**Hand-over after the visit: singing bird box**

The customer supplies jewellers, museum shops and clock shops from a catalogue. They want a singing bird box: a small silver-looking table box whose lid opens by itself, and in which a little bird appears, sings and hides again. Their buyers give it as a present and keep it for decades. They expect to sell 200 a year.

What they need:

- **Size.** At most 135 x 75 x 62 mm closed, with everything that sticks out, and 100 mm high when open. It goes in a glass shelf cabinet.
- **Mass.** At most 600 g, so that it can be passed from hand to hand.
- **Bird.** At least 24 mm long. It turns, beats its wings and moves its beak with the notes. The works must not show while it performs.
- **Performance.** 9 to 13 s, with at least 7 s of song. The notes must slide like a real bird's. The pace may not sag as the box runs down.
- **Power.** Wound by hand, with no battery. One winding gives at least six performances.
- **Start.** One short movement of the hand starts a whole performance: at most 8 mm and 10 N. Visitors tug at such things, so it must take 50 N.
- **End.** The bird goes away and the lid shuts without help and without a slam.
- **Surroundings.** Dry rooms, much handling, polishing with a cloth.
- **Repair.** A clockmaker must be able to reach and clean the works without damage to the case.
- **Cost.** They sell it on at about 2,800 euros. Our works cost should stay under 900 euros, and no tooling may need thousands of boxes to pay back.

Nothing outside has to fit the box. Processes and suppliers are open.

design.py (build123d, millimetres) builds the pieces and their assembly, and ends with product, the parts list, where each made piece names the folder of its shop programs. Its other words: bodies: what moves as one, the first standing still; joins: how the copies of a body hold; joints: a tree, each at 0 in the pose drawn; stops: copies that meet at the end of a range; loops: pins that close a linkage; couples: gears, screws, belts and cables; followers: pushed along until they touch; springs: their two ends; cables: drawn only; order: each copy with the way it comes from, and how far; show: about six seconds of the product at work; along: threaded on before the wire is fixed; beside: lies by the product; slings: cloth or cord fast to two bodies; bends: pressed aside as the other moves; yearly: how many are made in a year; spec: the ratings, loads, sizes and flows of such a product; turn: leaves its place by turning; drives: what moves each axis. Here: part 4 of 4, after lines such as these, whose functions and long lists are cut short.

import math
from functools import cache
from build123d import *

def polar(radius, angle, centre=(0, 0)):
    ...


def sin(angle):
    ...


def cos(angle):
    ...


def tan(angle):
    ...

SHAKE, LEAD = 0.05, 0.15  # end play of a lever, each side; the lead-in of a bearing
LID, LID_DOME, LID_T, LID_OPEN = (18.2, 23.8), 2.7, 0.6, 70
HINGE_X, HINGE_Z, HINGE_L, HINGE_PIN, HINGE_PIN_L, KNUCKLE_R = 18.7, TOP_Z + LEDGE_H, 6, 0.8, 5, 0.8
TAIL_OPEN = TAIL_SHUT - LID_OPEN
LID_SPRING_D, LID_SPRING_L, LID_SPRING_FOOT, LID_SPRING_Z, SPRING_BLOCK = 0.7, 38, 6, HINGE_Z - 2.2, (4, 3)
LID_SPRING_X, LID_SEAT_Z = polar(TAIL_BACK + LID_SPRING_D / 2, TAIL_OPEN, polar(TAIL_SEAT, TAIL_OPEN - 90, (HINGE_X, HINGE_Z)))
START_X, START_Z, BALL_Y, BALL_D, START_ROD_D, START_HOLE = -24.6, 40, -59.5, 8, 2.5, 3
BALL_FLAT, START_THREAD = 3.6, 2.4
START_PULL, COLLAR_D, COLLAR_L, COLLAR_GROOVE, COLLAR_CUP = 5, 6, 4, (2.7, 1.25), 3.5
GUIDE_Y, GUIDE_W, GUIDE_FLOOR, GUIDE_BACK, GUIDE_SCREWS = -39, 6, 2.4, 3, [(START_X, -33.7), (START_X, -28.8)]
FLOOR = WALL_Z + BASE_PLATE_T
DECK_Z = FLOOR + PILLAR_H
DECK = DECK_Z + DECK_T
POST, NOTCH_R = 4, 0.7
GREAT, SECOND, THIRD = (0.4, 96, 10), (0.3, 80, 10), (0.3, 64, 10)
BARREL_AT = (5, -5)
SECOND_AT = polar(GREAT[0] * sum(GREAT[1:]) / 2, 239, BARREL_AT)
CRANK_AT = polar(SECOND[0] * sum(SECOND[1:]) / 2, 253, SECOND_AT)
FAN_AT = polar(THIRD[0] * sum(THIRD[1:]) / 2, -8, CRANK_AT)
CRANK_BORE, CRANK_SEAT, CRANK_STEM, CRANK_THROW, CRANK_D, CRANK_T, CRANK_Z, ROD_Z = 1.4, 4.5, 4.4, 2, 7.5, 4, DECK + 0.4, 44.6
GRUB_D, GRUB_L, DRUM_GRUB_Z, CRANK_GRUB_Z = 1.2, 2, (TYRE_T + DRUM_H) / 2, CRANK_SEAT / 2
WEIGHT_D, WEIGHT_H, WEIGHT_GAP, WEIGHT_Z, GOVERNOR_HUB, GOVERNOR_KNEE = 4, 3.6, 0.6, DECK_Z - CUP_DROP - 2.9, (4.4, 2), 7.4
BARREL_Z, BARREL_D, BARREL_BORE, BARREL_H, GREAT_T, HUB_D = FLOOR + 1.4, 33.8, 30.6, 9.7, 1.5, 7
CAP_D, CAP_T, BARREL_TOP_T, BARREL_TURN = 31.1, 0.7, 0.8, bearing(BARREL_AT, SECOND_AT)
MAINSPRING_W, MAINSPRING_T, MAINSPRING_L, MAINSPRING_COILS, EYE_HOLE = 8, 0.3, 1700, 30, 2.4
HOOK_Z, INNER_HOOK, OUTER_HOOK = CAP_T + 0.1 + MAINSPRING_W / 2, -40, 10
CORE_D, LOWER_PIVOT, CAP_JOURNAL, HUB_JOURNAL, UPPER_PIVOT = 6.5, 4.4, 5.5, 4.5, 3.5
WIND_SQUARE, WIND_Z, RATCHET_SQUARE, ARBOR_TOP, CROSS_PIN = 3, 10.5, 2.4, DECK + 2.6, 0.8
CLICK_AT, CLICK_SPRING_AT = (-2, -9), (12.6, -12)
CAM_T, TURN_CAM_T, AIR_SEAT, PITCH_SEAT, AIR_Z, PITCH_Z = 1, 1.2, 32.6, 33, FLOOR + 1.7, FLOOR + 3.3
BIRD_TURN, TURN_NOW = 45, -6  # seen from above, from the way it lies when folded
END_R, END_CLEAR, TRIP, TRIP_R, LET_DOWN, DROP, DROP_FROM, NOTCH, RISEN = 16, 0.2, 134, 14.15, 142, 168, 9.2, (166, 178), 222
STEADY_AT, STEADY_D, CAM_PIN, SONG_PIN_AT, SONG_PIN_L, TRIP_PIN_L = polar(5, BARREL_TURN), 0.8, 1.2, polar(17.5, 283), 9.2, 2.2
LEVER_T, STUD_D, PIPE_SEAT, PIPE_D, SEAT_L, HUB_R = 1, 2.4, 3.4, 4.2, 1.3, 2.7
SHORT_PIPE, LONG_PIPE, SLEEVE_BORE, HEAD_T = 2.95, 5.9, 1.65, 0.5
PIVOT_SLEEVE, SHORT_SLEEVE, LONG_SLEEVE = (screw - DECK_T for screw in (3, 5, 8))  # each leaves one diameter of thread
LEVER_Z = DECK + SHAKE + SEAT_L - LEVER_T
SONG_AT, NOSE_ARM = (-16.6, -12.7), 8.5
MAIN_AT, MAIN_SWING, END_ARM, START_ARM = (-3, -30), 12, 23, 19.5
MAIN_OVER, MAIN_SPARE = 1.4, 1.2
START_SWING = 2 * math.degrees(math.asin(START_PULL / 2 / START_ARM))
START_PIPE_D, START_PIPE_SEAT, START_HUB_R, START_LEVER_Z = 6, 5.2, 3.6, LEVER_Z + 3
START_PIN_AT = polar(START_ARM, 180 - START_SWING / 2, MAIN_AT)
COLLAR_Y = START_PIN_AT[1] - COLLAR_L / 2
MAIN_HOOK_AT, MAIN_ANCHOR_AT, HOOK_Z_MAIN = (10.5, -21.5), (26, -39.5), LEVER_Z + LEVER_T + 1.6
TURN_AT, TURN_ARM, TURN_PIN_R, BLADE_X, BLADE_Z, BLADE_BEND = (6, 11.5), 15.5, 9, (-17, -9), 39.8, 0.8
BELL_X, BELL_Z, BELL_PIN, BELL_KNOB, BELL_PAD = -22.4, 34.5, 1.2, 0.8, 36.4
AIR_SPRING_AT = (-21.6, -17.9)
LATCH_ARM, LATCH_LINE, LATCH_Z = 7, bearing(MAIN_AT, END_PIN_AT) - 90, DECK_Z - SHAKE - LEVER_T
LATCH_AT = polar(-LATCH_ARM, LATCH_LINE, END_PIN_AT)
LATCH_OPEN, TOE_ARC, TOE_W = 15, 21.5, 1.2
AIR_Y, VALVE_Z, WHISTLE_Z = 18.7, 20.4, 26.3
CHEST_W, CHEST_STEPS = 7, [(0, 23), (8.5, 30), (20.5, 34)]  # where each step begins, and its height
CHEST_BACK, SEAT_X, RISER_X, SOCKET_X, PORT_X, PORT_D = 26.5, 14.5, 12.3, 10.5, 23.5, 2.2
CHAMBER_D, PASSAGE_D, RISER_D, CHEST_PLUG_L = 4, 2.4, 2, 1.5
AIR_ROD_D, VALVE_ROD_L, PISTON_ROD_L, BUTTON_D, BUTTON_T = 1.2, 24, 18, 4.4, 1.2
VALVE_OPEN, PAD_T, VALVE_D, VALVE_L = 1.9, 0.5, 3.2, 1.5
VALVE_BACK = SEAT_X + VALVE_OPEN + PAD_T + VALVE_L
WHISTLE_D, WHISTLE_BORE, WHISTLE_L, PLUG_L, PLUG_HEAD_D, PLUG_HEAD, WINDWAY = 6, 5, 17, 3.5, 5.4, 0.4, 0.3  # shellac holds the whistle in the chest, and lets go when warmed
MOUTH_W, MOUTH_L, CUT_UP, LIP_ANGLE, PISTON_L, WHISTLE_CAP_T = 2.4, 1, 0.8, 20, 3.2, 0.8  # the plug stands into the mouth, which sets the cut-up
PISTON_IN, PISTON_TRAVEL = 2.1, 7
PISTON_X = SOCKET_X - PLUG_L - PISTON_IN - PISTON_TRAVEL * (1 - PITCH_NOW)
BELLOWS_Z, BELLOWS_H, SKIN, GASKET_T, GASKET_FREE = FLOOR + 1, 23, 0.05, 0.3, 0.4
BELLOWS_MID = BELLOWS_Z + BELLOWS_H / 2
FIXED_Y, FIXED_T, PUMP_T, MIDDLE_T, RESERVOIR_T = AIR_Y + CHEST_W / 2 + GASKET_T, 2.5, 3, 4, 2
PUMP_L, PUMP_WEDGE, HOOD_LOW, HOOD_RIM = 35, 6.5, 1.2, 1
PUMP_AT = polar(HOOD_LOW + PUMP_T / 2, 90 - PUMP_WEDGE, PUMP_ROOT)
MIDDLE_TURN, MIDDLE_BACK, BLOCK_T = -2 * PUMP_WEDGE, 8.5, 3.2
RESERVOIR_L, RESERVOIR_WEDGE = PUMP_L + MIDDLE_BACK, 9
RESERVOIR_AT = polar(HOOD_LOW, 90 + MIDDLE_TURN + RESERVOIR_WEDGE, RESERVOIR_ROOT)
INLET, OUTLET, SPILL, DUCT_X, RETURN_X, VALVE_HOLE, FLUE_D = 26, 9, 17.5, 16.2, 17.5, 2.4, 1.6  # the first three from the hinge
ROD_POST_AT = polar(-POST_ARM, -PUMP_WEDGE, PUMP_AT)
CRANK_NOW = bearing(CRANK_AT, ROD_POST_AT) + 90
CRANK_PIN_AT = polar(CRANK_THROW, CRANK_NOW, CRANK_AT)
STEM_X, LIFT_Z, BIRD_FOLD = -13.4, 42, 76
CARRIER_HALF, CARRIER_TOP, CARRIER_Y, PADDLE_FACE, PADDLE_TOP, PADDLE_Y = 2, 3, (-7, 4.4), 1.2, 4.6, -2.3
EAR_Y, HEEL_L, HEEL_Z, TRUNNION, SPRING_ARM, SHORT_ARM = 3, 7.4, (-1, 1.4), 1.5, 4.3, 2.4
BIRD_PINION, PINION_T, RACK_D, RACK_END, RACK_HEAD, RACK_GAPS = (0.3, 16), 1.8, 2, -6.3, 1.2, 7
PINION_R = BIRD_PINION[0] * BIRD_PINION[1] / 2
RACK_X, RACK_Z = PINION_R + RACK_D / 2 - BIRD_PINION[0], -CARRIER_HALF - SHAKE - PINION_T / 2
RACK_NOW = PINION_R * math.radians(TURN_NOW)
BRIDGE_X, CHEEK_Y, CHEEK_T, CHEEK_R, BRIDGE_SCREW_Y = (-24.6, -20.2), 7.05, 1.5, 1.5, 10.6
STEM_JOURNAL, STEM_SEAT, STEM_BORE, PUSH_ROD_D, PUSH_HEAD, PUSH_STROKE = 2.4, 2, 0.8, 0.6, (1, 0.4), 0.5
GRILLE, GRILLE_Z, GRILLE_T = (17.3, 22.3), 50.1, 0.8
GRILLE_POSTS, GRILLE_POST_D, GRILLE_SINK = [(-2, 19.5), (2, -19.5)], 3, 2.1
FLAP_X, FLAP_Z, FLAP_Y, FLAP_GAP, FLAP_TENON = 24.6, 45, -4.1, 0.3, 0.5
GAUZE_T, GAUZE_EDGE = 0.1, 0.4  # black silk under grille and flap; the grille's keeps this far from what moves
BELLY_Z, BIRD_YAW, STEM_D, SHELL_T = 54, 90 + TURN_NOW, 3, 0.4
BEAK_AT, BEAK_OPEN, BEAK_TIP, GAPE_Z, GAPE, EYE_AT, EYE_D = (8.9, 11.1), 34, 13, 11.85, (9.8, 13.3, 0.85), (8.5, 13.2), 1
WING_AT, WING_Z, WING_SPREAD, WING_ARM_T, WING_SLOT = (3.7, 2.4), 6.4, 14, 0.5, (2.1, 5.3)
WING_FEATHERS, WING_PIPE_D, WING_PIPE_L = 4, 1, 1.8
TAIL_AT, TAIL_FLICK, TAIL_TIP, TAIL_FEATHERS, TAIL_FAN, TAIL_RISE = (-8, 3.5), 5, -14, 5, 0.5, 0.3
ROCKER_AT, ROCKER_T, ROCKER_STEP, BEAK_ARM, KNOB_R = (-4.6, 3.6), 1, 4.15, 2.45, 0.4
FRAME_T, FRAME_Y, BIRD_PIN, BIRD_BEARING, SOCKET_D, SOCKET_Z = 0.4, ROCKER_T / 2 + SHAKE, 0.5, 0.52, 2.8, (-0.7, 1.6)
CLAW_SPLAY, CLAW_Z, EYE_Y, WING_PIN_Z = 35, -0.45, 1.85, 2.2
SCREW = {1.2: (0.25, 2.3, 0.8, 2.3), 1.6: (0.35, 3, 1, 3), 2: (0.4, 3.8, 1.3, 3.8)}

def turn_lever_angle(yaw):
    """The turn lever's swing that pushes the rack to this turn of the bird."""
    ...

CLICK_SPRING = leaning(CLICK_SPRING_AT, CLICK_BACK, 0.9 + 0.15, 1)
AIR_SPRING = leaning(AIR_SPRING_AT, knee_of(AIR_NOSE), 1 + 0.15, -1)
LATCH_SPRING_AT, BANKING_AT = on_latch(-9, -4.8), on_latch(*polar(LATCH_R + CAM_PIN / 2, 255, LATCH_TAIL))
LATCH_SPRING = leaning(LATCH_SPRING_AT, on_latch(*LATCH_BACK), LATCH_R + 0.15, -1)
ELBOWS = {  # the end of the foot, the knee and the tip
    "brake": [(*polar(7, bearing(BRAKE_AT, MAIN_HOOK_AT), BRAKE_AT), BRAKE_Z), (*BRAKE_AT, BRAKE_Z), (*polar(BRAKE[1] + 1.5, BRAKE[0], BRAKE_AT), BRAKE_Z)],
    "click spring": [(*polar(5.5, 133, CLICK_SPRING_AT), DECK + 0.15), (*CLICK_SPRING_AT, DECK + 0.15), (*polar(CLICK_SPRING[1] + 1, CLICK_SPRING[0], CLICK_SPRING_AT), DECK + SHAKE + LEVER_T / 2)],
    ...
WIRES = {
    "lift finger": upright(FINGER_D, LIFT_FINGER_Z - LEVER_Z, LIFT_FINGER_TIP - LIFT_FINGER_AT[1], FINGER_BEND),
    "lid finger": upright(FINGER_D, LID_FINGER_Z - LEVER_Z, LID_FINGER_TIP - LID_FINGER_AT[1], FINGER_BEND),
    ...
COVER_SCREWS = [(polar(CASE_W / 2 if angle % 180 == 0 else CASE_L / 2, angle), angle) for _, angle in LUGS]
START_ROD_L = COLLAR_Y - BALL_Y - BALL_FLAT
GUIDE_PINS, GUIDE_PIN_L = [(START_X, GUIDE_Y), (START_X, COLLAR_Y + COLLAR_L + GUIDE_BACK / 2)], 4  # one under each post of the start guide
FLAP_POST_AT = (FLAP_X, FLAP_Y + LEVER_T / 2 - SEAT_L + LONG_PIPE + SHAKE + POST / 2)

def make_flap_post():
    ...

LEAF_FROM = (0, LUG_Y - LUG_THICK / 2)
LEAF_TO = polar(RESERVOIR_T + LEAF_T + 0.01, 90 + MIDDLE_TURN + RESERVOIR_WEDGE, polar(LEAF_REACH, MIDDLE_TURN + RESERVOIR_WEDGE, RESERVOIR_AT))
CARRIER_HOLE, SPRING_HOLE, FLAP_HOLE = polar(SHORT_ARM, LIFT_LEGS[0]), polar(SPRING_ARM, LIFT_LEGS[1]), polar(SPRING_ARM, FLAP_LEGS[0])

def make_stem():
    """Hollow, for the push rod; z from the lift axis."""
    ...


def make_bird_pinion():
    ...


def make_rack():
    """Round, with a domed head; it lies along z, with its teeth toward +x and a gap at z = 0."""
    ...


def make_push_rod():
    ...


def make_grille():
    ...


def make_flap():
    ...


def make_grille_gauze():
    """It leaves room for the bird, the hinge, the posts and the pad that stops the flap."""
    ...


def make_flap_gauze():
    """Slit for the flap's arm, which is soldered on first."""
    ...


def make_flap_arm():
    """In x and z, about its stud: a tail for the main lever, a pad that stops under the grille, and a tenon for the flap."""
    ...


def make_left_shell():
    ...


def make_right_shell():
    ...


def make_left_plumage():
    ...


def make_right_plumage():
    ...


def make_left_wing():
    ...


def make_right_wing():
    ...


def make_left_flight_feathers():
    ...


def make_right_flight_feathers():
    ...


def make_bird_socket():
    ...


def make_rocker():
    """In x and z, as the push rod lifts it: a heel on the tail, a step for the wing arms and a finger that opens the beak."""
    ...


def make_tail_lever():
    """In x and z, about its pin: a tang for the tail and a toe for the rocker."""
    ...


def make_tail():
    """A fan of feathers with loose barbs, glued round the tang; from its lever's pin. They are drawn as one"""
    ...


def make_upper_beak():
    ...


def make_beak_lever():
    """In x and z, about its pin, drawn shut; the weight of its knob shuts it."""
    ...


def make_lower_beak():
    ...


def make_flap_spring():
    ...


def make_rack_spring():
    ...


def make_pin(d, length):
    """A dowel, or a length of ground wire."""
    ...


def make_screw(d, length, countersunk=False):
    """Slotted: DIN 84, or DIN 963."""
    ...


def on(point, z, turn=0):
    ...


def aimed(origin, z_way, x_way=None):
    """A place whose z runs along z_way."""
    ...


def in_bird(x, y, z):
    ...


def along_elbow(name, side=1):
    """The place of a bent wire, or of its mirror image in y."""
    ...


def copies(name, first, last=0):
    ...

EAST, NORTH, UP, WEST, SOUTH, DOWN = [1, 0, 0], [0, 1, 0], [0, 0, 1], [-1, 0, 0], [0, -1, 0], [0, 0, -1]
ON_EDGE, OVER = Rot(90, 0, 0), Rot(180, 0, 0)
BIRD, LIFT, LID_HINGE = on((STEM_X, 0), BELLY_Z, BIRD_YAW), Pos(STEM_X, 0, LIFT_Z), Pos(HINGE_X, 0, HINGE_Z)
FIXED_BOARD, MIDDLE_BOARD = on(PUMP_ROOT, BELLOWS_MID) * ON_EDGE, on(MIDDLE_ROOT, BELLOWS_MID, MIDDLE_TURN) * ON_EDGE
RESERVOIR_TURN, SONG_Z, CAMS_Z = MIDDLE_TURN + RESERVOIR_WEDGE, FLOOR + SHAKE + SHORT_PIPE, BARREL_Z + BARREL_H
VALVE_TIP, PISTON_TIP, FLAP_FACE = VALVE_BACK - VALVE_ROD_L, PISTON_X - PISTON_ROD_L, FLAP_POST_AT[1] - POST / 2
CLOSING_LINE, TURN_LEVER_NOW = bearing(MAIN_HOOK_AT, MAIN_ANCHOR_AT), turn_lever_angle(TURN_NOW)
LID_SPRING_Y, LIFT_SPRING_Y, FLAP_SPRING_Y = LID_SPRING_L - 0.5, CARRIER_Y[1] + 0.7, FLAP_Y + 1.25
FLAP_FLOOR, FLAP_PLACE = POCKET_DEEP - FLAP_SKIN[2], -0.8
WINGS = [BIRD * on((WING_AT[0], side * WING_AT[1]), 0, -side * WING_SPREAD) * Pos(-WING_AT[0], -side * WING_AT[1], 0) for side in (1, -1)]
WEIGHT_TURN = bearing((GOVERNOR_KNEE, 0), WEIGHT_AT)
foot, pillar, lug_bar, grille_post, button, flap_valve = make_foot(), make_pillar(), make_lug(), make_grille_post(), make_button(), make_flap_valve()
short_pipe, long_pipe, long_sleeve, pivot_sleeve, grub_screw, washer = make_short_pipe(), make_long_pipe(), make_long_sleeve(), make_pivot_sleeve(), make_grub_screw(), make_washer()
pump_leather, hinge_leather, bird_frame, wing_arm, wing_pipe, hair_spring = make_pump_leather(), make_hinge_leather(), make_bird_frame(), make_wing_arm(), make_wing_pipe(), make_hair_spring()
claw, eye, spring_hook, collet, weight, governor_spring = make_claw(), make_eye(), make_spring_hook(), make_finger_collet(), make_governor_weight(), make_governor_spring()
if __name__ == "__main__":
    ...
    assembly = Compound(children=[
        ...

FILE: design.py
        LIFT * aimed((RACK_X, RACK_NOW, RACK_Z), NORTH, WEST) * make_rack(),  # Rack-1
        LIFT * aimed((RACK_X, CARRIER_Y[1], RACK_Z), NORTH) * make_rack_spring(),  # Rack spring-1
        LIFT * make_stem(),  # Stem-1
        LIFT * on((0, 0), RACK_Z - PINION_T / 2, TURN_NOW) * make_bird_pinion(),  # Bird pinion-1
        Pos(STEM_X, 0, BELL_PAD) * make_push_rod(),  # Push rod-1
        *[on(at, DECK) * grille_post for at in GRILLE_POSTS],  # Grille post
        Pos(0, 0, GRILLE_Z) * make_grille(),  # Grille-1
        Pos(0, 0, GRILLE_Z - GAUZE_T) * make_grille_gauze(),  # Grille gauze-1
        *[on(at, GRILLE_Z + GRILLE_T + 0.1) * make_screw(1.2, 3, True) for at in GRILLE_POSTS],  # Grille screw
        on(FLAP_POST_AT, DECK_Z) * make_flap_post(),  # Flap post-1
        aimed((FLAP_X, FLAP_FACE, FLAP_Z), SOUTH) * long_sleeve,  # Long sleeve-3
        aimed((FLAP_X, FLAP_FACE, FLAP_Z), SOUTH) * Pos(0, 0, LONG_SLEEVE) * make_screw(1.6, 8),  # Lever screw-3
        aimed((FLAP_X, FLAP_FACE - SHAKE - LONG_PIPE, FLAP_Z), NORTH) * long_pipe,  # Long pipe-1
        Pos(FLAP_X, FLAP_Y + LEVER_T / 2, FLAP_Z) * ON_EDGE * make_flap_arm(),  # Flap arm-1
        aimed((FLAP_X, FLAP_SPRING_Y, FLAP_Z), NORTH, (FLAP_HOLE[0], 0, FLAP_HOLE[1])) * make_flap_spring(),  # Flap spring-1
        Pos(0, 0, GRILLE_Z) * make_flap(),  # Flap-1
        Pos(0, 0, GRILLE_Z - GAUZE_T) * make_flap_gauze(),  # Flap gauze-1
        BIRD * Pos(0, 0, SOCKET_Z[0]) * make_bird_socket(),  # Bird socket-1
        *[BIRD * Pos(0, y, 0) * ON_EDGE * bird_frame for y in (FRAME_Y + FRAME_T, -FRAME_Y)],  # Bird frame
        BIRD * make_left_shell(),  # Left shell-1
        BIRD * make_right_shell(),  # Right shell-1
        BIRD * make_left_plumage(),  # Left plumage-1
        BIRD * make_right_plumage(),  # Right plumage-1
        *[BIRD * Pos(EYE_AT[0], side * EYE_Y, EYE_AT[1]) * eye for side in (1, -1)],  # Eye
        *[BIRD * Rot(0, 0, side * CLAW_SPLAY) * Pos(SOCKET_D / 2 + 0.05, 0, CLAW_Z) * claw for side in (1, -1)],  # Claw
        BIRD * Pos(ROCKER_AT[0], ROCKER_T / 2, ROCKER_AT[1]) * ON_EDGE * make_rocker(),  # Rocker-1
        BIRD * Pos(ROCKER_AT[0], 2.5, ROCKER_AT[1]) * ON_EDGE * make_pin(BIRD_PIN, 5),  # Rocker pin-1
        BIRD * Pos(TAIL_AT[0], ROCKER_T / 2, TAIL_AT[1]) * ON_EDGE * make_tail_lever(),  # Tail lever-1
        BIRD * Pos(TAIL_AT[0], 0, TAIL_AT[1]) * make_tail(),  # Tail-1
        BIRD * Pos(TAIL_AT[0], 2, TAIL_AT[1]) * ON_EDGE * make_pin(BIRD_PIN, 4),  # Tail pin-1
        BIRD * Pos(BEAK_AT[0], 0, BEAK_AT[1]) * make_upper_beak(),  # Upper beak-1
        BIRD * Pos(BEAK_AT[0], ROCKER_T / 2, BEAK_AT[1]) * Rot(0, BEAK_OPEN, 0) * ON_EDGE * make_beak_lever(),  # Beak lever-1
        BIRD * Pos(BEAK_AT[0], 0, BEAK_AT[1]) * Rot(0, BEAK_OPEN, 0) * make_lower_beak(),  # Lower beak-1
        BIRD * Pos(BEAK_AT[0], 1, BEAK_AT[1]) * ON_EDGE * make_pin(BIRD_PIN, 2),  # Beak pin-1
        WINGS[0] * make_left_wing(),  # Left wing-1
        WINGS[0] * make_left_flight_feathers(),  # Left flight feathers-1
        WINGS[1] * make_right_wing(),  # Right wing-1
        WINGS[1] * make_right_flight_feathers(),  # Right flight feathers-1
        BIRD * on(WING_AT, WING_Z - WING_ARM_T / 2) * wing_arm,  # Wing arm-1
        BIRD * on((WING_AT[0], -WING_AT[1]), WING_Z + WING_ARM_T / 2) * OVER * wing_arm,  # Wing arm-2
        *[BIRD * Pos(WING_AT[0], side * WING_AT[1], WING_Z + WING_ARM_T / 2 - WING_PIPE_L) * wing_pipe for side in (1, -1)],  # Wing pipe
        *[BIRD * Pos(WING_AT[0], side * WING_AT[1], WING_PIN_Z) * make_pin(BIRD_PIN, 6) for side in (1, -1)],  # Wing pin
        *[BIRD * along_elbow("hair spring", side) * hair_spring for side in (1, -1)],  # Hair spring
    ])

SILVER, GILT, FEATHER = ("nickel silver", "silver"), ("brass C260", "gold"), "#2f3a1e paint"
BRASS, BRASS_SHEET, STEEL, HARD, WIRE = ("brass C360", "brass"), ("brass C260", "brass"), ("steel C45", "steel"), ("tool steel O1", "steel"), ("spring steel", "steel")
MAPLE, LEATHER = ("maple", "maple"), ("leather", "#d9c9a3 leather")


def made(stuff, *names, **words):
    return {name: {"folder": name.lower().replace(" ", "_"), "material": stuff[0], "finish": stuff[1], **words} for name in names}


def thread(male, d, start, end):
    return {"male": male, "d": d, "pitch": SCREW[d][0], "from": list(start), "to": list(end)}


def threaded(stuff, name, *threads):
    return made(stuff, name, threads=list(threads))


def pins(d, length, *names):
    return {name: {"bought": f"ISO2338 {d:g}x{length:g}"} for name in names}


def wires(d, length, *names):
    return {name: {"bought": f"ground pivot steel {d:g}, cut to {length:g}", "material": "tool steel O1", "finish": "steel"} for name in names}


def screws(standard, d, length, *names, locked=False):
    return {name: {"bought": f"slotted screw DIN {standard} M{d:g}x{length:g}" + " with locking patch" * locked, "material": "stainless steel 304", "finish": "steel", "threads": [thread(True, d, (0, 0, -0.5 if standard == 963 else 0), (0, 0, -length))]} for name in names}


PIECES = {
    **made(SILVER, "Wall", "Base", "Foot", "Cover", "Lid", "Lid lug", "Hinge block", "Spring block"),
    **made(("brass CC754S", "silver"), "Bezel"),
    **threaded(SILVER, "Start ball", thread(False, 2, (0, 0, BALL_FLAT), (0, 0, BALL_FLAT - START_THREAD))),
    **threaded(("alloy steel 42CrMo4", "blackened steel"), "Start rod", thread(True, 2, (0, 0, 0), (0, 0, -START_THREAD)), thread(True, 2, (0, 0, START_ROD_L), (0, 0, START_ROD_L + START_THREAD))),
    **threaded(BRASS, "Start collar", thread(False, 2, (0, 0, COLLAR_L), (0, 0, 0))),
    **made(BRASS, "Flap post", "Crank", "Rod post", "Start guide", "Lug", "Spring lug", "Pillar", "Grille post", "Barrel", "Barrel cap", "Key pipe", "Brake drum", "Governor hub", "Governor cup", "Finger collet",
           "Short pipe", "Long pipe", "Start pipe", "Wing pipe", "Wind chest", "Chest plug", "Riser plug", "Valve", "Button", "Piston", "Whistle", "Whistle plug", "Whistle cap", "Bridge", "Carrier", "Spring sleeve", "Bird pinion"),
    **made(BRASS_SHEET, "Base plate", "Upper plate", "Air cam", "Pitch cam", "End cam", "Turn cam", "Second wheel", "Third wheel", "Key bow", "Fan", "Bellows rod", "Start lever", "Main lever", "Turn lever", "Bell crank", "Flap arm", "Bird frame", "Rocker", "Wing arm", "Beak lever", "Tail lever"),
    **made(HARD, "Second pinion", "Crank pinion", "Fan pinion"),
    **made(WIRE, "Ratchet", "Click", "Latch", "Air lever", "Pitch lever", "Lift finger", "Lid finger"),
    **made(STEEL, "Pivot sleeve", "Short sleeve", "Long sleeve", "Anchor post", "Hook post", "End pin", "Turn pin", "Spring hook", "Barrel arbor", "Rack", "Push rod"),
    **made(GILT, "Grille", "Flap"),
    **made(MAPLE, "Fixed board", "Middle board", "Back block", "Pump board", "Reservoir board"),
    **made(LEATHER, "Pump leather", "Reservoir leather", "Hinge leather", "Flap valve", "Gasket", "Valve pad", "Fold pad", "Brake tyre"),
    **made(WIRE, "Brake", "Governor spring", "Click spring", "Latch spring", "Air spring", "Lid spring", "Hair spring", "Pressure spring", "Lift spring", "Flap spring", flexible=True),
    **made(WIRE, "Start spring", "Closing spring", "Rack spring", "Valve spring", "Piston spring"),
    **made(("brass C360", "#5a1c24 paint"), "Stem"),
    **made(("brass C260", FEATHER), "Left shell", "Right shell", "Left wing", "Right wing"),
    **{name: {"bought": f"dyed feathers for the {name.lower()}", "material": "feather", "finish": "#2f3a1e fabric", "grams": 0.02}
       for name in ("Left plumage", "Right plumage", "Left flight feathers", "Right flight feathers", "Tail")},
    **made(("brass C360", "#5a1c24 paint"), "Bird socket"),
    **made(("brass C260", "#6b4a3a paint"), "Claw"),
    **made(("resin", "ivory plastic"), "Upper beak", "Lower beak"),
    "Eye": {"bought": "glass bead 1 mm", "material": "glass", "finish": "#b0485a plastic"},
    "Governor weight": {"bought": f"tungsten alloy weight {WEIGHT_D} x {WEIGHT_H}, drilled, nickel-plated for soldering", "material": "tungsten", "finish": "steel", "grams": 0.78},
    **{name: {"bought": "black silk gauze, cut to shape", "material": "silk", "finish": "#151515 fabric", "grams": 0.02} for name in ("Grille gauze", "Flap gauze")},
    "Mainspring": {"bought": f"clock mainspring {MAINSPRING_W} x {MAINSPRING_T} x {MAINSPRING_L}, hole ends", "material": "spring steel", "finish": "blackened steel", "flexible": True},
    **screws(84, 1.6, 3, "Pivot screw", locked=True), **screws(84, 1.6, 5, "Turn lever screw", locked=True), **screws(84, 1.6, 8, "Lever screw", locked=True),
    **screws(963, 1.2, 3, "Cover screw", "Grille screw"), **screws(963, 1.6, 4, "Chest screw", "Guide screw"),
    **screws(84, 2, 4, "Pillar screw"), **screws(84, 2, 3, "Case screw"), **screws(84, 1.6, 8, "Bellows screw"), **screws(84, 1.6, 3, "Bridge screw"), **screws(84, 1.2, 2, "Leaf screw"),
    "Grub screw": {"bought": f"slotted set screw DIN 551 M{GRUB_D}x{GRUB_L}", "material": "stainless steel 304", "finish": "steel", "threads": [thread(True, GRUB_D, (0, 0, GRUB_L), (0, 0, 0))]},
    "Washer": {"bought": "washer DIN 125 A 1.7", "material": "stainless steel 304", "finish": "steel"},
    **wires(STEADY_D, SONG_PIN_L, "Song pin"), **wires(STEADY_D, TRIP_PIN_L, "Trip pin"),
    **pins(HINGE_PIN, HINGE_PIN_L, "Hinge pin"), **pins(STEADY_D, 3, "Steady pin"), **pins(CROSS_PIN, 5, "Cross pin"),
    **pins(CAM_PIN, GUIDE_PIN_L, "Guide pin"), **pins(CAM_PIN, 8, "Pitch pin"), **pins(TRUNNION, 5, "Short trunnion"), **pins(TRUNNION, 6, "Long trunnion"), **pins(CAM_PIN, 3, "Banking pin"), **pins(CAM_PIN, 6, "Start pin"),
    **wires(AIR_ROD_D, VALVE_ROD_L, "Valve rod"), **wires(AIR_ROD_D, PISTON_ROD_L, "Piston rod"), **pins(BELL_PIN, 12, "Bell crank pin"),
    **wires(BIRD_PIN, 5, "Rocker pin"), **wires(BIRD_PIN, 4, "Tail pin"), **wires(BIRD_PIN, 2, "Beak pin"), **wires(BIRD_PIN, 6, "Wing pin"),
}


def one(*names):
    """Copies; a name without a number means its first."""
    return [name if name[-1].isdigit() else f"{name}-1" for name in names]


def joined(how, host, *others):
    return [[*one(other, host), how] for other in others]


def hinge(name, base, at, axis, travel=None, **words):
    return {"name": name, "type": "hinge", "on": base, "moves": name, "at": list(at), "axis": list(axis), **({"range": travel} if travel else {}), **words}


def slide(name, base, at, axis, travel, **words):
    return {**hinge(name, base, at, axis, travel, **words), "type": "slide"}


def follower(joint, toward, *between):
    return {"joint": joint, "between": one(*between), "toward": toward}


def spring(name, base, start, moving, end):
    return {"copy": one(name)[0], "from": [base, list(start)], "to": [moving, list(end)]}


def put(way, travel, *names):
    return {"put": [name if name[0] == "@" else one(name)[0] for name in names], "from": list(way), "travel": travel}


def group(name, first, *steps):
    return {"group": name, "steps": [{"put": one(first) if first[0] != "@" else [first]}, *steps]}


def in_place(how, name):
    return {"put": one(name), "in_place": how}


AHEAD, LEFT = [*polar(1, BIRD_YAW), 0], [*polar(1, BIRD_YAW + 90), 0]
BEHIND, RIGHT = [-v for v in AHEAD], [-v for v in LEFT]
AIR_SWING, PITCH_SWING = 4.8, 6.4
RACK_SWING = PINION_R * math.radians(BIRD_TURN)
REST = DROP + 2
SPILL_WAY = [*polar(1, MIDDLE_TURN + 90), 0]
SPILL_THREAD = [list((MIDDLE_BOARD * Pos(-SPILL, 1.4, -MIDDLE_T - out)).position) for out in (-FLAP_FLOOR, HOOD_LOW + (PUMP_L - SPILL) * tan(RESERVOIR_WEDGE) - SKIN)]
HAIR_TIPS = [[in_bird(x, side * y, z) for x, y, z in ELBOWS["hair spring"][::-2]] for side in (1, -1)]
WEIGHT_WAY = [*polar(1, WEIGHT_TURN), 0]

product = {
    "name": "Singing bird box",
    "yearly": 200,
    "pieces": PIECES,
    "bodies": {
        "case": one("Base plate"),
        "start": one("Start ball", "Start rod", "Start collar"),
        "arbor": one("Barrel arbor", "Spring hook-1", "Ratchet", "Cross pin"),
        "click": one("Click"),
        "barrel": one("Barrel", "Barrel cap", "Spring hook-2", "Air cam", "Pitch cam", "End cam", "Turn cam", "Steady pin", "Song pin", "Trip pin"),
        "second": one("Second pinion", "Second wheel"),
        "crank": one("Crank pinion", "Third wheel", "Crank", "Grub screw-3", "Pivot sleeve-2", "Pivot screw-2"),
        "fan": one("Fan pinion", "Fan", "Brake drum", "Brake tyre", "Grub screw-2", "Governor hub") + copies("Governor spring", 2) + copies("Governor weight", 2),
        "rod": one("Bellows rod"),
        "pump": one("Pump board", "Rod post", "Pivot sleeve-3", "Pivot screw-3"),
        "reservoir": one("Reservoir board"),
        "air lever": one("Air lever", "Short pipe-1"),
        "valve": one("Valve rod", "Valve", "Valve pad", "Button-1"),
        "pitch lever": one("Pitch lever", "Short pipe-2", "Pitch pin-1"),
        "piston": one("Piston", "Piston rod", "Button-2", "Piston spring"),
        "start lever": one("Start lever", "Start pipe", "Start pin"),
        "latch": one("Latch"),
        "main lever": one("Main lever", "Long pipe-2", "End pin", "Hook post", "Lift finger", "Lid finger", "Brake") + copies("Finger collet", 2),
        "turn lever": one("Turn lever", "Short pipe-3", "Turn pin"),
        "bell crank": one("Bell crank"),
        "lid": one("Lid", "Lid lug"),
        "flap": one("Flap", "Flap gauze", "Flap arm", "Long pipe"),
        "lift": one("Carrier", "Short trunnion", "Long trunnion", "Spring sleeve"),
        "rack": one("Rack"),
        "turn": one("Stem", "Bird pinion", "Bird socket", "Left shell", "Right shell", "Left plumage", "Right plumage", "Upper beak", "Rocker pin", "Tail pin", "Beak pin") + [c for name in ("Bird frame", "Eye", "Claw", "Wing pin") for c in copies(name, 2)],
        "push rod": one("Push rod"),
        "rocker": one("Rocker"),
        "beak": one("Beak lever", "Lower beak"),
        "tail": one("Tail lever", "Tail"),
        "left wing": one("Left wing", "Left flight feathers", "Wing arm-1", "Wing pipe-1", "Hair spring-1"),
        "right wing": one("Right wing", "Right flight feathers", "Wing arm-2", "Wing pipe-2", "Hair spring-2"),
    },
    "joins": [
        *joined("solder", "Base", "Wall", *copies("Foot", 4)),
        *joined("solder", "Cover", "Bezel", "Spring block"), *joined("solder", "Bezel", "Hinge block"), *joined("press", "Hinge block", "Hinge pin"), *joined("solder", "Lid", "Lid lug"),
        *joined("solder", "Base plate", *copies("Lug", 3), "Spring lug", "Air spring"), *joined("press", "Base plate", *copies("Pillar", 4)),
        *joined("solder", "Upper plate", "Flap post", "Click spring", "Latch spring"), *joined("press", "Upper plate", "Governor cup", "Anchor post", "Banking pin", *copies("Grille post", 2), *copies("Guide pin", 2)),
        *joined("press", "Barrel", "Barrel cap", "Spring hook-2", "End cam", "Turn cam", "Steady pin", "Song pin"), *joined("solder", "Barrel", "Air cam", "Pitch cam"),
        *joined("press", "End cam", "Trip pin"), *joined("press", "Barrel arbor", "Spring hook-1", "Cross pin"),
        *joined("solder", "Key pipe", "Key bow"),
        *joined("press", "Second pinion", "Second wheel"), *joined("press", "Crank pinion", "Third wheel"), *joined("press", "Fan pinion", "Fan", "Governor hub"),
        *[join for k in (1, 2) for join in joined("solder", f"Governor spring-{k}", "Governor hub", f"Governor weight-{k}")], *joined("glue", "Brake drum", "Brake tyre"),
        *joined("press", "Air lever", "Short pipe-1"), *joined("press", "Pitch lever", "Short pipe-2", "Pitch pin-1"), *joined("press", "Turn lever", "Short pipe-3", "Turn pin"),
        *joined("solder", "Start lever", "Start pipe"), *joined("press", "Start lever", "Start pin"), *joined("press", "Main lever", "Long pipe-2", "End pin", "Hook post", *copies("Finger collet", 2)),
        *joined("solder", "Main lever", "Brake"), *joined("solder", "Finger collet-1", "Lift finger"), *joined("solder", "Finger collet-2", "Lid finger"),
        *joined("press", "Wind chest", "Chest plug"), *joined("solder", "Wind chest", "Riser plug"), *joined("glue", "Wind chest", "Whistle"), *joined("press", "Whistle", "Whistle plug", "Whistle cap"),
        *joined("press", "Valve rod", "Valve", "Button-1"), *joined("glue", "Valve", "Valve pad"), *joined("press", "Piston rod", "Piston", "Button-2"),
        *joined("glue", "Back block", "Fixed board", "Middle board", "Hinge leather-1", *copies("Pump leather", 2)), *joined("glue", "Fixed board", "Pump leather-1", "Flap valve-1", "Gasket"),
        *joined("glue", "Middle board", "Pump leather-2", "Reservoir leather", "Hinge leather-2", *copies("Flap valve", 2, 5)),
        *joined("glue", "Pump board", "Rod post", "Hinge leather-1", *copies("Pump leather", 2)), *joined("glue", "Reservoir board", "Hinge leather-2", "Reservoir leather"),
        *joined("press", "Bridge", "Bell crank pin"), *joined("glue", "Bridge", "Fold pad"), *joined("press", "Carrier", "Short trunnion", "Long trunnion"), *joined("press", "Stem", "Bird pinion"),
        *joined("glue", "Stem", "Bird socket"),  # with shellac: warmed, the bird comes off its stem
        *joined("press", "Flap arm", "Long pipe"), *joined("solder", "Flap arm", "Flap"), *joined("glue", "Flap", "Flap gauze"), *joined("glue", "Grille", "Grille gauze"),
        *joined("solder", "Bird socket", *copies("Bird frame", 2), *copies("Claw", 2)), *joined("glue", "Bird socket", "Left shell", "Right shell"),
        *[join for frame in copies("Bird frame", 2) for join in joined("press", frame, "Rocker pin", "Tail pin", "Beak pin") + joined("glue", frame, "Upper beak")],
        *joined("glue", "Left shell", "Right shell", "Eye-1", "Wing pin-1", "Left plumage"), *joined("glue", "Right shell", "Eye-2", "Wing pin-2", "Right plumage"),
        *joined("glue", "Beak lever", "Lower beak"), *joined("glue", "Tail lever", "Tail"),
        *joined("solder", "Wing arm-1", "Left wing", "Wing pipe-1", "Hair spring-1"), *joined("solder", "Wing arm-2", "Right wing", "Wing pipe-2", "Hair spring-2"),
        *joined("glue", "Left wing", "Left flight feathers"), *joined("glue", "Right wing", "Right flight feathers"),
    ],

    "joints": [
        slide("start", "case", (START_X, GUIDE_Y, START_Z), SOUTH, [0, START_PULL]),
        hinge("arbor", "case", (*BARREL_AT, FLOOR), UP),  # the key turns it one way only, until the spring is tight
        hinge("click", "case", (*CLICK_AT, DECK), UP, [-8, 0]),
        hinge("barrel", "case", (*BARREL_AT, BARREL_Z), UP),
        hinge("second", "case", (*SECOND_AT, FLOOR), UP),
        hinge("crank", "case", (*CRANK_AT, FLOOR), UP),
        hinge("fan", "case", (*FAN_AT, FLOOR), UP),
        hinge("pump", "case", (*PUMP_AT, BELLOWS_MID), UP, [-4, 4], flexes="Hinge leather-1"),
        hinge("rod", "pump", (*ROD_POST_AT, ROD_Z), UP),
        hinge("reservoir", "case", (*RESERVOIR_AT, BELLOWS_MID), UP, [-7, 0], flexes="Hinge leather-2", holds_by="load"),
        hinge("air lever", "case", (*SONG_AT, AIR_Z), UP, [0, AIR_SWING]),
        slide("valve", "case", (SEAT_X, AIR_Y, VALVE_Z), EAST, [-VALVE_OPEN, 0]),
        hinge("pitch lever", "case", (*SONG_AT, SONG_Z), UP, [-PITCH_SWING, PITCH_SWING]),
        slide("piston", "case", (PISTON_X, AIR_Y, WHISTLE_Z), EAST, [-PISTON_TRAVEL / 2, PISTON_TRAVEL / 2]),
        hinge("start lever", "case", (*MAIN_AT, START_LEVER_Z), UP, [0, START_SWING + 0.1]),
        hinge("main lever", "case", (*MAIN_AT, LEVER_Z), UP, [-MAIN_SWING, MAIN_OVER]),
        hinge("latch", "case", (*LATCH_AT, LATCH_Z), UP, [-LATCH_OPEN - 1, 0]),
        hinge("turn lever", "case", (*TURN_AT, LEVER_Z), UP, [turn_lever_angle(side * BIRD_TURN) - TURN_LEVER_NOW for side in (1, -1)]),
        hinge("bell crank", "case", (BELL_X, 0, BELL_Z), NORTH, [0, 4.2]),
        hinge("lid", "case", (HINGE_X, 0, HINGE_Z), NORTH, [-LID_OPEN, 0]),
        hinge("flap", "case", (FLAP_X, FLAP_Y, FLAP_Z), NORTH, [-30, 0]),
        hinge("lift", "case", (STEM_X, 0, LIFT_Z), NORTH, [0, BIRD_FOLD]),
        slide("rack", "lift", (STEM_X + RACK_X, 0, LIFT_Z + RACK_Z), NORTH, [side * RACK_SWING - RACK_NOW for side in (-1, 1)]),
        hinge("turn", "lift", (STEM_X, 0, LIFT_Z), UP, [side * BIRD_TURN - TURN_NOW for side in (-1, 1)]),
        slide("push rod", "turn", (STEM_X, 0, LIFT_Z), UP, [-PUSH_STROKE, 0]),
        hinge("rocker", "turn", in_bird(ROCKER_AT[0], 0, ROCKER_AT[1]), LEFT, [0, 6.3]),
        hinge("beak", "turn", in_bird(BEAK_AT[0], 0, BEAK_AT[1]), LEFT, [-BEAK_OPEN, 0]),
        hinge("tail", "turn", in_bird(TAIL_AT[0], 0, TAIL_AT[1]), LEFT, [-TAIL_FLICK, 0]),
        hinge("left wing", "turn", in_bird(*WING_AT, WING_Z), UP, [0, WING_SPREAD]),
        hinge("right wing", "turn", in_bird(WING_AT[0], -WING_AT[1], WING_Z), UP, [-WING_SPREAD, 0]),
    ],
    "stops": [
        {"joint": "start", "at": 0, "between": one("Start collar", "Start guide")},
        {"joint": "start", "at": START_PULL, "between": one("Start collar", "Start guide")},
        {"joint": "lid", "at": 0, "between": one("Lid lug", "Hinge block")},
        {"joint": "lift", "at": 0, "between": one("Carrier", "Bridge")},
        {"joint": "lift", "at": BIRD_FOLD, "between": one("Carrier", "Fold pad")},
        {"joint": "latch", "at": 0, "between": one("Latch", "Banking pin")},
        {"joint": "flap", "at": 0, "between": one("Flap arm", "Grille")},
    ],
    "loops": [
        {"between": ["rod", "crank"], "at": [*CRANK_PIN_AT, ROD_Z], "axis": UP},
        {"between": ["start", "start lever"], "type": "slot", "at": [*START_PIN_AT, START_Z], "axis": UP, "along": EAST},
    ],
    "couples": [
        {"follows": "second", "drive": "barrel", "ratio": -GREAT[1] / GREAT[2], "between": one("Second pinion", "Barrel")},
        {"follows": "crank", "drive": "second", "ratio": -SECOND[1] / SECOND[2], "between": one("Crank pinion", "Second wheel")},
        {"follows": "fan", "drive": "crank", "ratio": -THIRD[1] / THIRD[2], "between": one("Fan pinion", "Third wheel")},
        {"follows": "turn", "drive": "rack", "ratio": math.degrees(1 / PINION_R), "between": one("Bird pinion", "Rack")},
    ],
    "followers": [
        follower("click", 1, "Click", "Ratchet"),
        follower("air lever", 1, "Air lever", "Air cam"),
        follower("valve", -1, "Button-1", "Air lever"),
        follower("bell crank", 1, "Bell crank", "Air lever"),
        follower("pitch lever", 1, "Pitch lever", "Pitch cam"),
        follower("piston", -1, "Button-2", "Pitch pin-1"),
        follower("latch", 1, "Latch", "Trip pin", "End pin"),
        follower("main lever", -1, "End pin", "End cam", "Start lever", "Latch"),
        follower("flap", 1, "Flap arm", "Main lever"),
        follower("lift", -1, "Carrier", "Lift finger"),
        follower("lid", 1, "Lid lug", "Lid finger"),
        follower("turn lever", -1, "Turn pin", "Turn cam"),
        follower("rack", 1, "Rack", "Turn lever"),
        follower("push rod", -1, "Push rod", "Bell crank"),
        follower("rocker", 1, "Rocker", "Push rod"),
        follower("beak", -1, "Beak lever", "Rocker"),
        follower("tail", -1, "Tail lever", "Rocker"),
        follower("left wing", 1, "Wing arm-1", "Rocker"),
        follower("right wing", -1, "Wing arm-2", "Rocker"),
    ],
    "slings": [["Pump leather-1", "case", "pump"], ["Pump leather-2", "case", "pump"], ["Reservoir leather-1", "case", "reservoir"]],
    "bends": [one("Brake", "Brake tyre")],
    "springs": [
        spring("Mainspring", "arbor", (*polar(CORE_D / 2, INNER_HOOK, BARREL_AT), BARREL_Z + HOOK_Z), "barrel", (*polar(BARREL_BORE / 2, OUTER_HOOK, BARREL_AT), BARREL_Z + HOOK_Z)),
        spring("Start spring", "case", (START_X, GUIDE_Y + POST / 2, START_Z), "start", (START_X, COLLAR_Y, START_Z)),
        spring("Closing spring", "case", (*polar(-CAM_PIN / 2, CLOSING_LINE, MAIN_ANCHOR_AT), HOOK_Z_MAIN), "main lever", (*polar(CAM_PIN / 2, CLOSING_LINE, MAIN_HOOK_AT), HOOK_Z_MAIN)),
        spring("Valve spring", "case", (CHEST_BACK - CHEST_PLUG_L, AIR_Y, VALVE_Z), "valve", (VALVE_BACK, AIR_Y, VALVE_Z)),
        spring("Piston spring", "case", (SOCKET_X - WHISTLE_L - WHISTLE_CAP_T, AIR_Y, WHISTLE_Z), "piston", (PISTON_TIP + BUTTON_T, AIR_Y, WHISTLE_Z)),
        spring("Rack spring", "lift", (STEM_X + RACK_X, CARRIER_Y[1], LIFT_Z + RACK_Z), "rack", (STEM_X + RACK_X, TURN_AT[1] + RACK_NOW - RACK_HEAD, LIFT_Z + RACK_Z)),
        spring("Click spring", "case", ELBOWS["click spring"][0], "click", (*polar(CLICK_SPRING[1], CLICK_SPRING[0], CLICK_SPRING_AT), DECK + SHAKE + LEVER_T / 2)),
        spring("Latch spring", "case", ELBOWS["latch spring"][0], "latch", (*polar(LATCH_SPRING[1], LATCH_SPRING[0], LATCH_SPRING_AT), LATCH_Z + LEVER_T / 2)),
        spring("Air spring", "case", (*polar(WIRES["air spring"][1][1], AIR_SPRING[0] + 90, AIR_SPRING_AT), FLOOR + 0.15), "air lever", (*polar(AIR_SPRING[1], AIR_SPRING[0], AIR_SPRING_AT), AIR_Z + LEVER_T / 2)),
        spring("Lid spring", "case", (LID_SPRING_X - LID_SPRING_FOOT, LID_SPRING_Y, LID_SPRING_Z), "lid", (LID_SPRING_X, 0, LID_SEAT_Z)),
        spring("Lift spring", "case", (STEM_X + SPRING_HOLE[0], CHEEK_Y + 0.5, LIFT_Z + SPRING_HOLE[1]), "lift", (STEM_X + CARRIER_HOLE[0], CARRIER_Y[1] - 0.5, LIFT_Z + CARRIER_HOLE[1])),
        spring("Flap spring", "case", (FLAP_X, FLAP_FACE + 0.6, FLAP_Z - SPRING_ARM), "flap", (FLAP_X + FLAP_HOLE[0], FLAP_Y - 0.1, FLAP_Z + FLAP_HOLE[1])),
        spring("Pressure spring", "case", (*LEAF_FROM, BELLOWS_MID), "reservoir", (*LEAF_TO, BELLOWS_MID)),
        spring("Hair spring-1", "turn", HAIR_TIPS[0][0], "left wing", HAIR_TIPS[0][1]),
        spring("Hair spring-2", "turn", HAIR_TIPS[1][0], "right wing", HAIR_TIPS[1][1]),
    ],
    "order": [
        {"put": one("Base plate")},
        put(UP, 35, *copies("Pillar", 4), *copies("Lug", 3), "Spring lug", "Air spring"),
        put(SOUTH, 10, "Pressure spring"), put(SOUTH, 10, "Leaf screw"),
        group("arbor", "Barrel arbor", put([*polar(1, INNER_HOOK), 0], 5, "Spring hook-1")),
        group("barrel", "Barrel", {"put": ["Spring hook-2"], "path": [[*polar(-3, OUTER_HOOK), 0], [0, 0, -8]]}, put(UP, 12, "Song pin"), put(DOWN, 6, "Pitch cam"), put(DOWN, 6, "Air cam"),
              put(UP, 6, "End cam"), put(UP, 6, "Turn cam"), put(UP, 6, "Steady pin", "Trip pin"), put(DOWN, 20, "@arbor"), in_place("wound", "Mainspring"), put(DOWN, 12, "Barrel cap")),
        group("second", "Second pinion", put(DOWN, 6, "Second wheel")),
        group("motor", "@barrel", put([*polar(1, BARREL_TURN), 0], 15, "@second")), put(UP, 40, "@motor"),
        group("third", "Crank pinion", put(UP, 22, "Third wheel")), put(UP, 30, "@third"),
        group("governor", "Governor hub", put(EAST, 3, "Governor spring-1"), put(WEST, 3, "Governor spring-2"), put(WEIGHT_WAY, 4, "Governor weight-1"), put([-v for v in WEIGHT_WAY], 4, "Governor weight-2")),
        group("fan", "Fan pinion", put(UP, 20, "Fan"), put(UP, 14, "@governor")), put(UP, 30, "@fan"),
        group("air lever", "Air lever", put(DOWN, 5, "Short pipe-1")), {"put": ["@air lever"], "path": [[-2, 0, 0], [0, 0, 30]]},
        group("pitch lever", "Pitch lever", put(UP, 5, "Short pipe-2"), put(UP, 10, "Pitch pin-1")), {"put": ["@pitch lever"], "path": [[-3.5, 0, 0], [0, 0, 30]]},
        put(UP, 30, "Long sleeve-1"), put(UP, 30, "Washer-3"), put(UP, 30, "Lever screw-1"),
        group("valve", "Valve rod", put(EAST, 5, "Valve"), put(WEST, 25, "Valve pad")),
        group("piston", "Piston rod", put(EAST, 6, "Piston")),
        group("whistle", "Whistle", put(EAST, 6, "Whistle plug")),
        group("chest", "Wind chest", put(UP, 4, "Riser plug"), put(WEST, 6, "@whistle"), put(WEST, 15, "@piston"), put(WEST, 14, "Whistle cap"), put(WEST, 14, "Piston spring"), put(WEST, 4, "Button-2"),
              put(EAST, 35, "@valve"), put(EAST, 10, "Valve spring"), put(EAST, 4, "Chest plug"), put(WEST, 4, "Button-1")),
        put(UP, 30, "@chest"), put(DOWN, 8, *copies("Chest screw", 2)),
        group("bellows", "Back block", put(SOUTH, 6, "Fixed board"), put(NORTH, 4, "Flap valve-1"), put(NORTH, 8, "Pump leather-1"), put(UP, 26, "Hinge leather-1"), put(UP, 26, "Pump board"), put(UP, 8, "Rod post"),
              put(UP, 30, "Pump leather-2"),
              group("middle", "Middle board", put(SOUTH, 4, "Flap valve-2"), put(NORTH, 4, *copies("Flap valve", 3, 5)), put(NORTH, 12, "Reservoir leather"), put(NORTH, 6, "Reservoir board"), put(WEST, 4, "Hinge leather-2")),
              put(NORTH, 12, "@middle"), put(SOUTH, 4, "Gasket")),
        put(UP, 30, "@bellows"), *[{"put": [name], "path": [[0, 1, 0], [10, 0, 0]]} for name in copies("Washer", 2)], put(NORTH, 15, *copies("Bellows screw", 2)),
        group("deck", "Upper plate", put(UP, 20, "Flap post", "Click spring", *copies("Guide pin", 2)), put(UP, 20, "Start guide", "Anchor post", *copies("Grille post", 2)), put(UP, 12, *copies("Guide screw", 2)), put(DOWN, 4, "Governor cup"),
              put(DOWN, 4, "Banking pin", "Latch spring"), put(DOWN, 4, "Latch"), put(DOWN, 4, "Pivot sleeve-4"), put(DOWN, 6, "Pivot screw-4")),
        put(UP, 25, "@deck"), put(UP, 25, *copies("Pillar screw", 4)),
        put(UP, 20, "Ratchet"), put(EAST, 8, "Cross pin"), put(UP, 20, "Click"), put(UP, 20, "Pivot sleeve-1"), put(UP, 20, "Pivot screw-1"),
        group("drum", "Brake drum", put(DOWN, 4, "Brake tyre")), put(UP, 20, "@drum"), put(EAST, 4, "Grub screw-2"), put(UP, 20, "Crank"), put([*polar(1, CRANK_NOW + 90), 0], 4, "Grub screw-3"),
        group("main lever", "Main lever", put(UP, 5, "Long pipe-2"), put(UP, 20, "End pin", "Hook post", *copies("Finger collet", 2)), put(UP, 20, "Lift finger", "Brake")),
        group("turn lever", "Turn lever", put(UP, 5, "Short pipe-3"), put(UP, 6, "Turn pin")),
        put(UP, 25, "@turn lever"), put(UP, 20, "Short sleeve"), put(UP, 20, "Turn lever screw"),
        group("carrier", "Carrier", put(NORTH, 8, "Rack spring"), put(NORTH, 20, "Rack"), put(UP, 20, "Stem"), put(DOWN, 4, "Bird pinion"), put(NORTH, 5, "Lift spring"), put(NORTH, 5, "Spring sleeve")),
        group("bridge", "Bridge", put(DOWN, 20, "Bell crank"), put(SOUTH, 14, "Bell crank pin"), put(EAST, 15, "Fold pad"), put(EAST, 20, "@carrier"), put(SOUTH, 8, "Short trunnion"), put(NORTH, 8, "Long trunnion")),
        put(UP, 40, "@bridge"), put(UP, 20, *copies("Bridge screw", 2)),
        {"put": ["@main lever"], "path": [[0, 0, 4.5], [1.2, -1, 0], [0, 0, 25]]}, {"put": one("Closing spring"), "path": [[*polar(3, CLOSING_LINE + 90), 0], [0, 0, 20]]},
        group("start lever", "Start lever", put(DOWN, 5, "Start pipe"), put(UP, 8, "Start pin")), put(UP, 25, "@start lever"), put(UP, 20, "Long sleeve-2"), put(UP, 20, "Lever screw-2"),
        group("flap", "Flap arm", put(NORTH, 8, "Long pipe"), put(NORTH, 8, "Flap spring"), put(UP, 4, "Flap"), put(DOWN, 4, "Flap gauze")),
        {"put": ["@flap"], "path": [[0, -0.8, 0], [0, 0, 25]]}, put(SOUTH, 12, "Long sleeve-3"), put(SOUTH, 12, "Lever screw-3"), put(UP, 22, "Lid finger"),
        group("case", "Base", put(UP, 5, "Wall"), put(DOWN, 5, *copies("Foot", 4))), put(DOWN, 35, "@case"), put(DOWN, 16, *copies("Case screw", 4)),
        group("collar", "Start collar", put(SOUTH, 4, "Start spring")), put(UP, 15, "@collar"), put(SOUTH, 35, "Start rod"), put(SOUTH, 6, "Start ball"),
        put(UP, 15, "Bellows rod"), put(UP, 10, *copies("Pivot sleeve", 2, 3)), put(UP, 10, *copies("Pivot screw", 2, 3)), group("grille", "Grille", put(DOWN, 4, "Grille gauze")), put(UP, 10, "@grille"), put(UP, 6, *copies("Grille screw", 2)),
        group("lid", "Lid", put(WEST, 6, "Lid lug")),
        # Bezel and both blocks are soldered and plated with the cover; lid, pin and spring follow cold. The cover goes on only while the
        # main lever is latched and the bird is up: the lid's tail then comes down behind its finger
        group("cover", "Cover", put(UP, 4, "Bezel"), put(UP, 8, "Hinge block"), put(DOWN, 12, "Spring block"), put([-sin(TAIL_OPEN), 0, cos(TAIL_OPEN)], 10, "@lid"),
              {"put": one("Hinge pin"), "path": [[0, -(HINGE_L + HINGE_PIN_L) / 2 - 0.1, 0], [-2, 0, 0], [0, 0, 10]]},
              {"put": one("Lid spring"), "path": [[SPRING_BLOCK[0] + 0.3, 0, 0], [0, 0, -12]]}, put(DOWN, 12, "Grub screw-1")),
        put(UP, 20, "@cover"), *[put([*polar(1, angle), 0], 6, f"Cover screw-{k + 1}") for k, (_, angle) in enumerate(COVER_SCREWS)],
        put(UP, 25, "Push rod"),
        group("left wing", "Wing arm-1", put(DOWN, 4, "Wing pipe-1"), put(LEFT, 4, "Left wing"), put(DOWN, 4, "Hair spring-1"), put(LEFT, 4, "Left flight feathers")),
        group("right wing", "Wing arm-2", put(DOWN, 4, "Wing pipe-2"), put(RIGHT, 4, "Right wing"), put(DOWN, 4, "Hair spring-2"), put(RIGHT, 4, "Right flight feathers")),
        # The frames are soldered, and the levers pinned dry and tried, before any glue is used; the pins' ends locate the shells, which are glued along their whole seam
        group("bird", "Bird socket", put(DOWN, 4, *copies("Claw", 2)), put(UP, 6, *copies("Bird frame", 2)), put(BEHIND, 8, "Tail lever"), put(UP, 14, "Rocker"), put(UP, 6, "Beak lever"),
              put(LEFT, 8, "Beak pin", "Rocker pin", "Tail pin"), put(LEFT, 8, "Left shell"), put(RIGHT, 8, "Right shell"), put(AHEAD, 6, "Upper beak", "Lower beak"), put(BEHIND, 6, "Tail"),
              put(LEFT, 8, "Left plumage"), put(RIGHT, 8, "Right plumage"), put(LEFT, 4, "Eye-1"), put(RIGHT, 4, "Eye-2"),
              put(LEFT, 6, "@left wing"), put(RIGHT, 6, "@right wing"), put(UP, 12, *copies("Wing pin", 2))),
        put(UP, 20, "@bird"),
        group("key", "Key pipe", put(WEST, 6, "Key bow")), put(NORTH, 60, "@key"),
    ],
    "show": [
        {"move": {"barrel": LET_DOWN}, "seconds": 2.1, "steady": True},
        {"move": {"barrel": REST}, "seconds": 0.8, "steady": True},
        {"move": {"start": 0}, "seconds": 0.4},
        {"move": {"start": START_PULL}, "seconds": 0.6},
        {"move": {"barrel": REST + 3}, "seconds": 0.1, "steady": True},
        {"move": {"barrel": REST + 20, "start": 0}, "seconds": 0.3, "steady": True},
        {"move": {"barrel": 360}, "seconds": 2.5, "steady": True},
    ],
    "beside": one("Key pipe", "Key bow"),
    # The wound spring is the whole supply: there are no rails, wires or boards. A silk thread lifts the spill valve when the reservoir is full.
    "cables": [{"d": 0.1, "finish": "white fabric", "through": [[body, at, SPILL_WAY] for body, at in zip(("case", "reservoir"), SPILL_THREAD)]}],
    # The motor is the mainspring in its barrel; rated is its torque after seven plays, and no controller works it
    "drives": [{"joint": "barrel", "by": one("Mainspring", "Barrel"), "rated": 0.108, "peak": 0.194, "speed": 33}],
    "spec": {
        "grams": 430,
        "work": [{"drive": "start", "by": "finger", "out": "start lever", "travel": MAIN_SWING}],
        "loads": [{"joint": "start", "newtons": 50}],
        "flows": [{"of": "air", "bar": 0.01, "in": [PORT_X, AIR_Y + CHEST_W / 2 - 0.5, VALVE_Z], "out": [SOCKET_X + 1, AIR_Y, WHISTLE_Z], "open": {"valve": 0}, "shut": {"valve": -VALVE_OPEN}, "bore": 0.5}],
    },
}
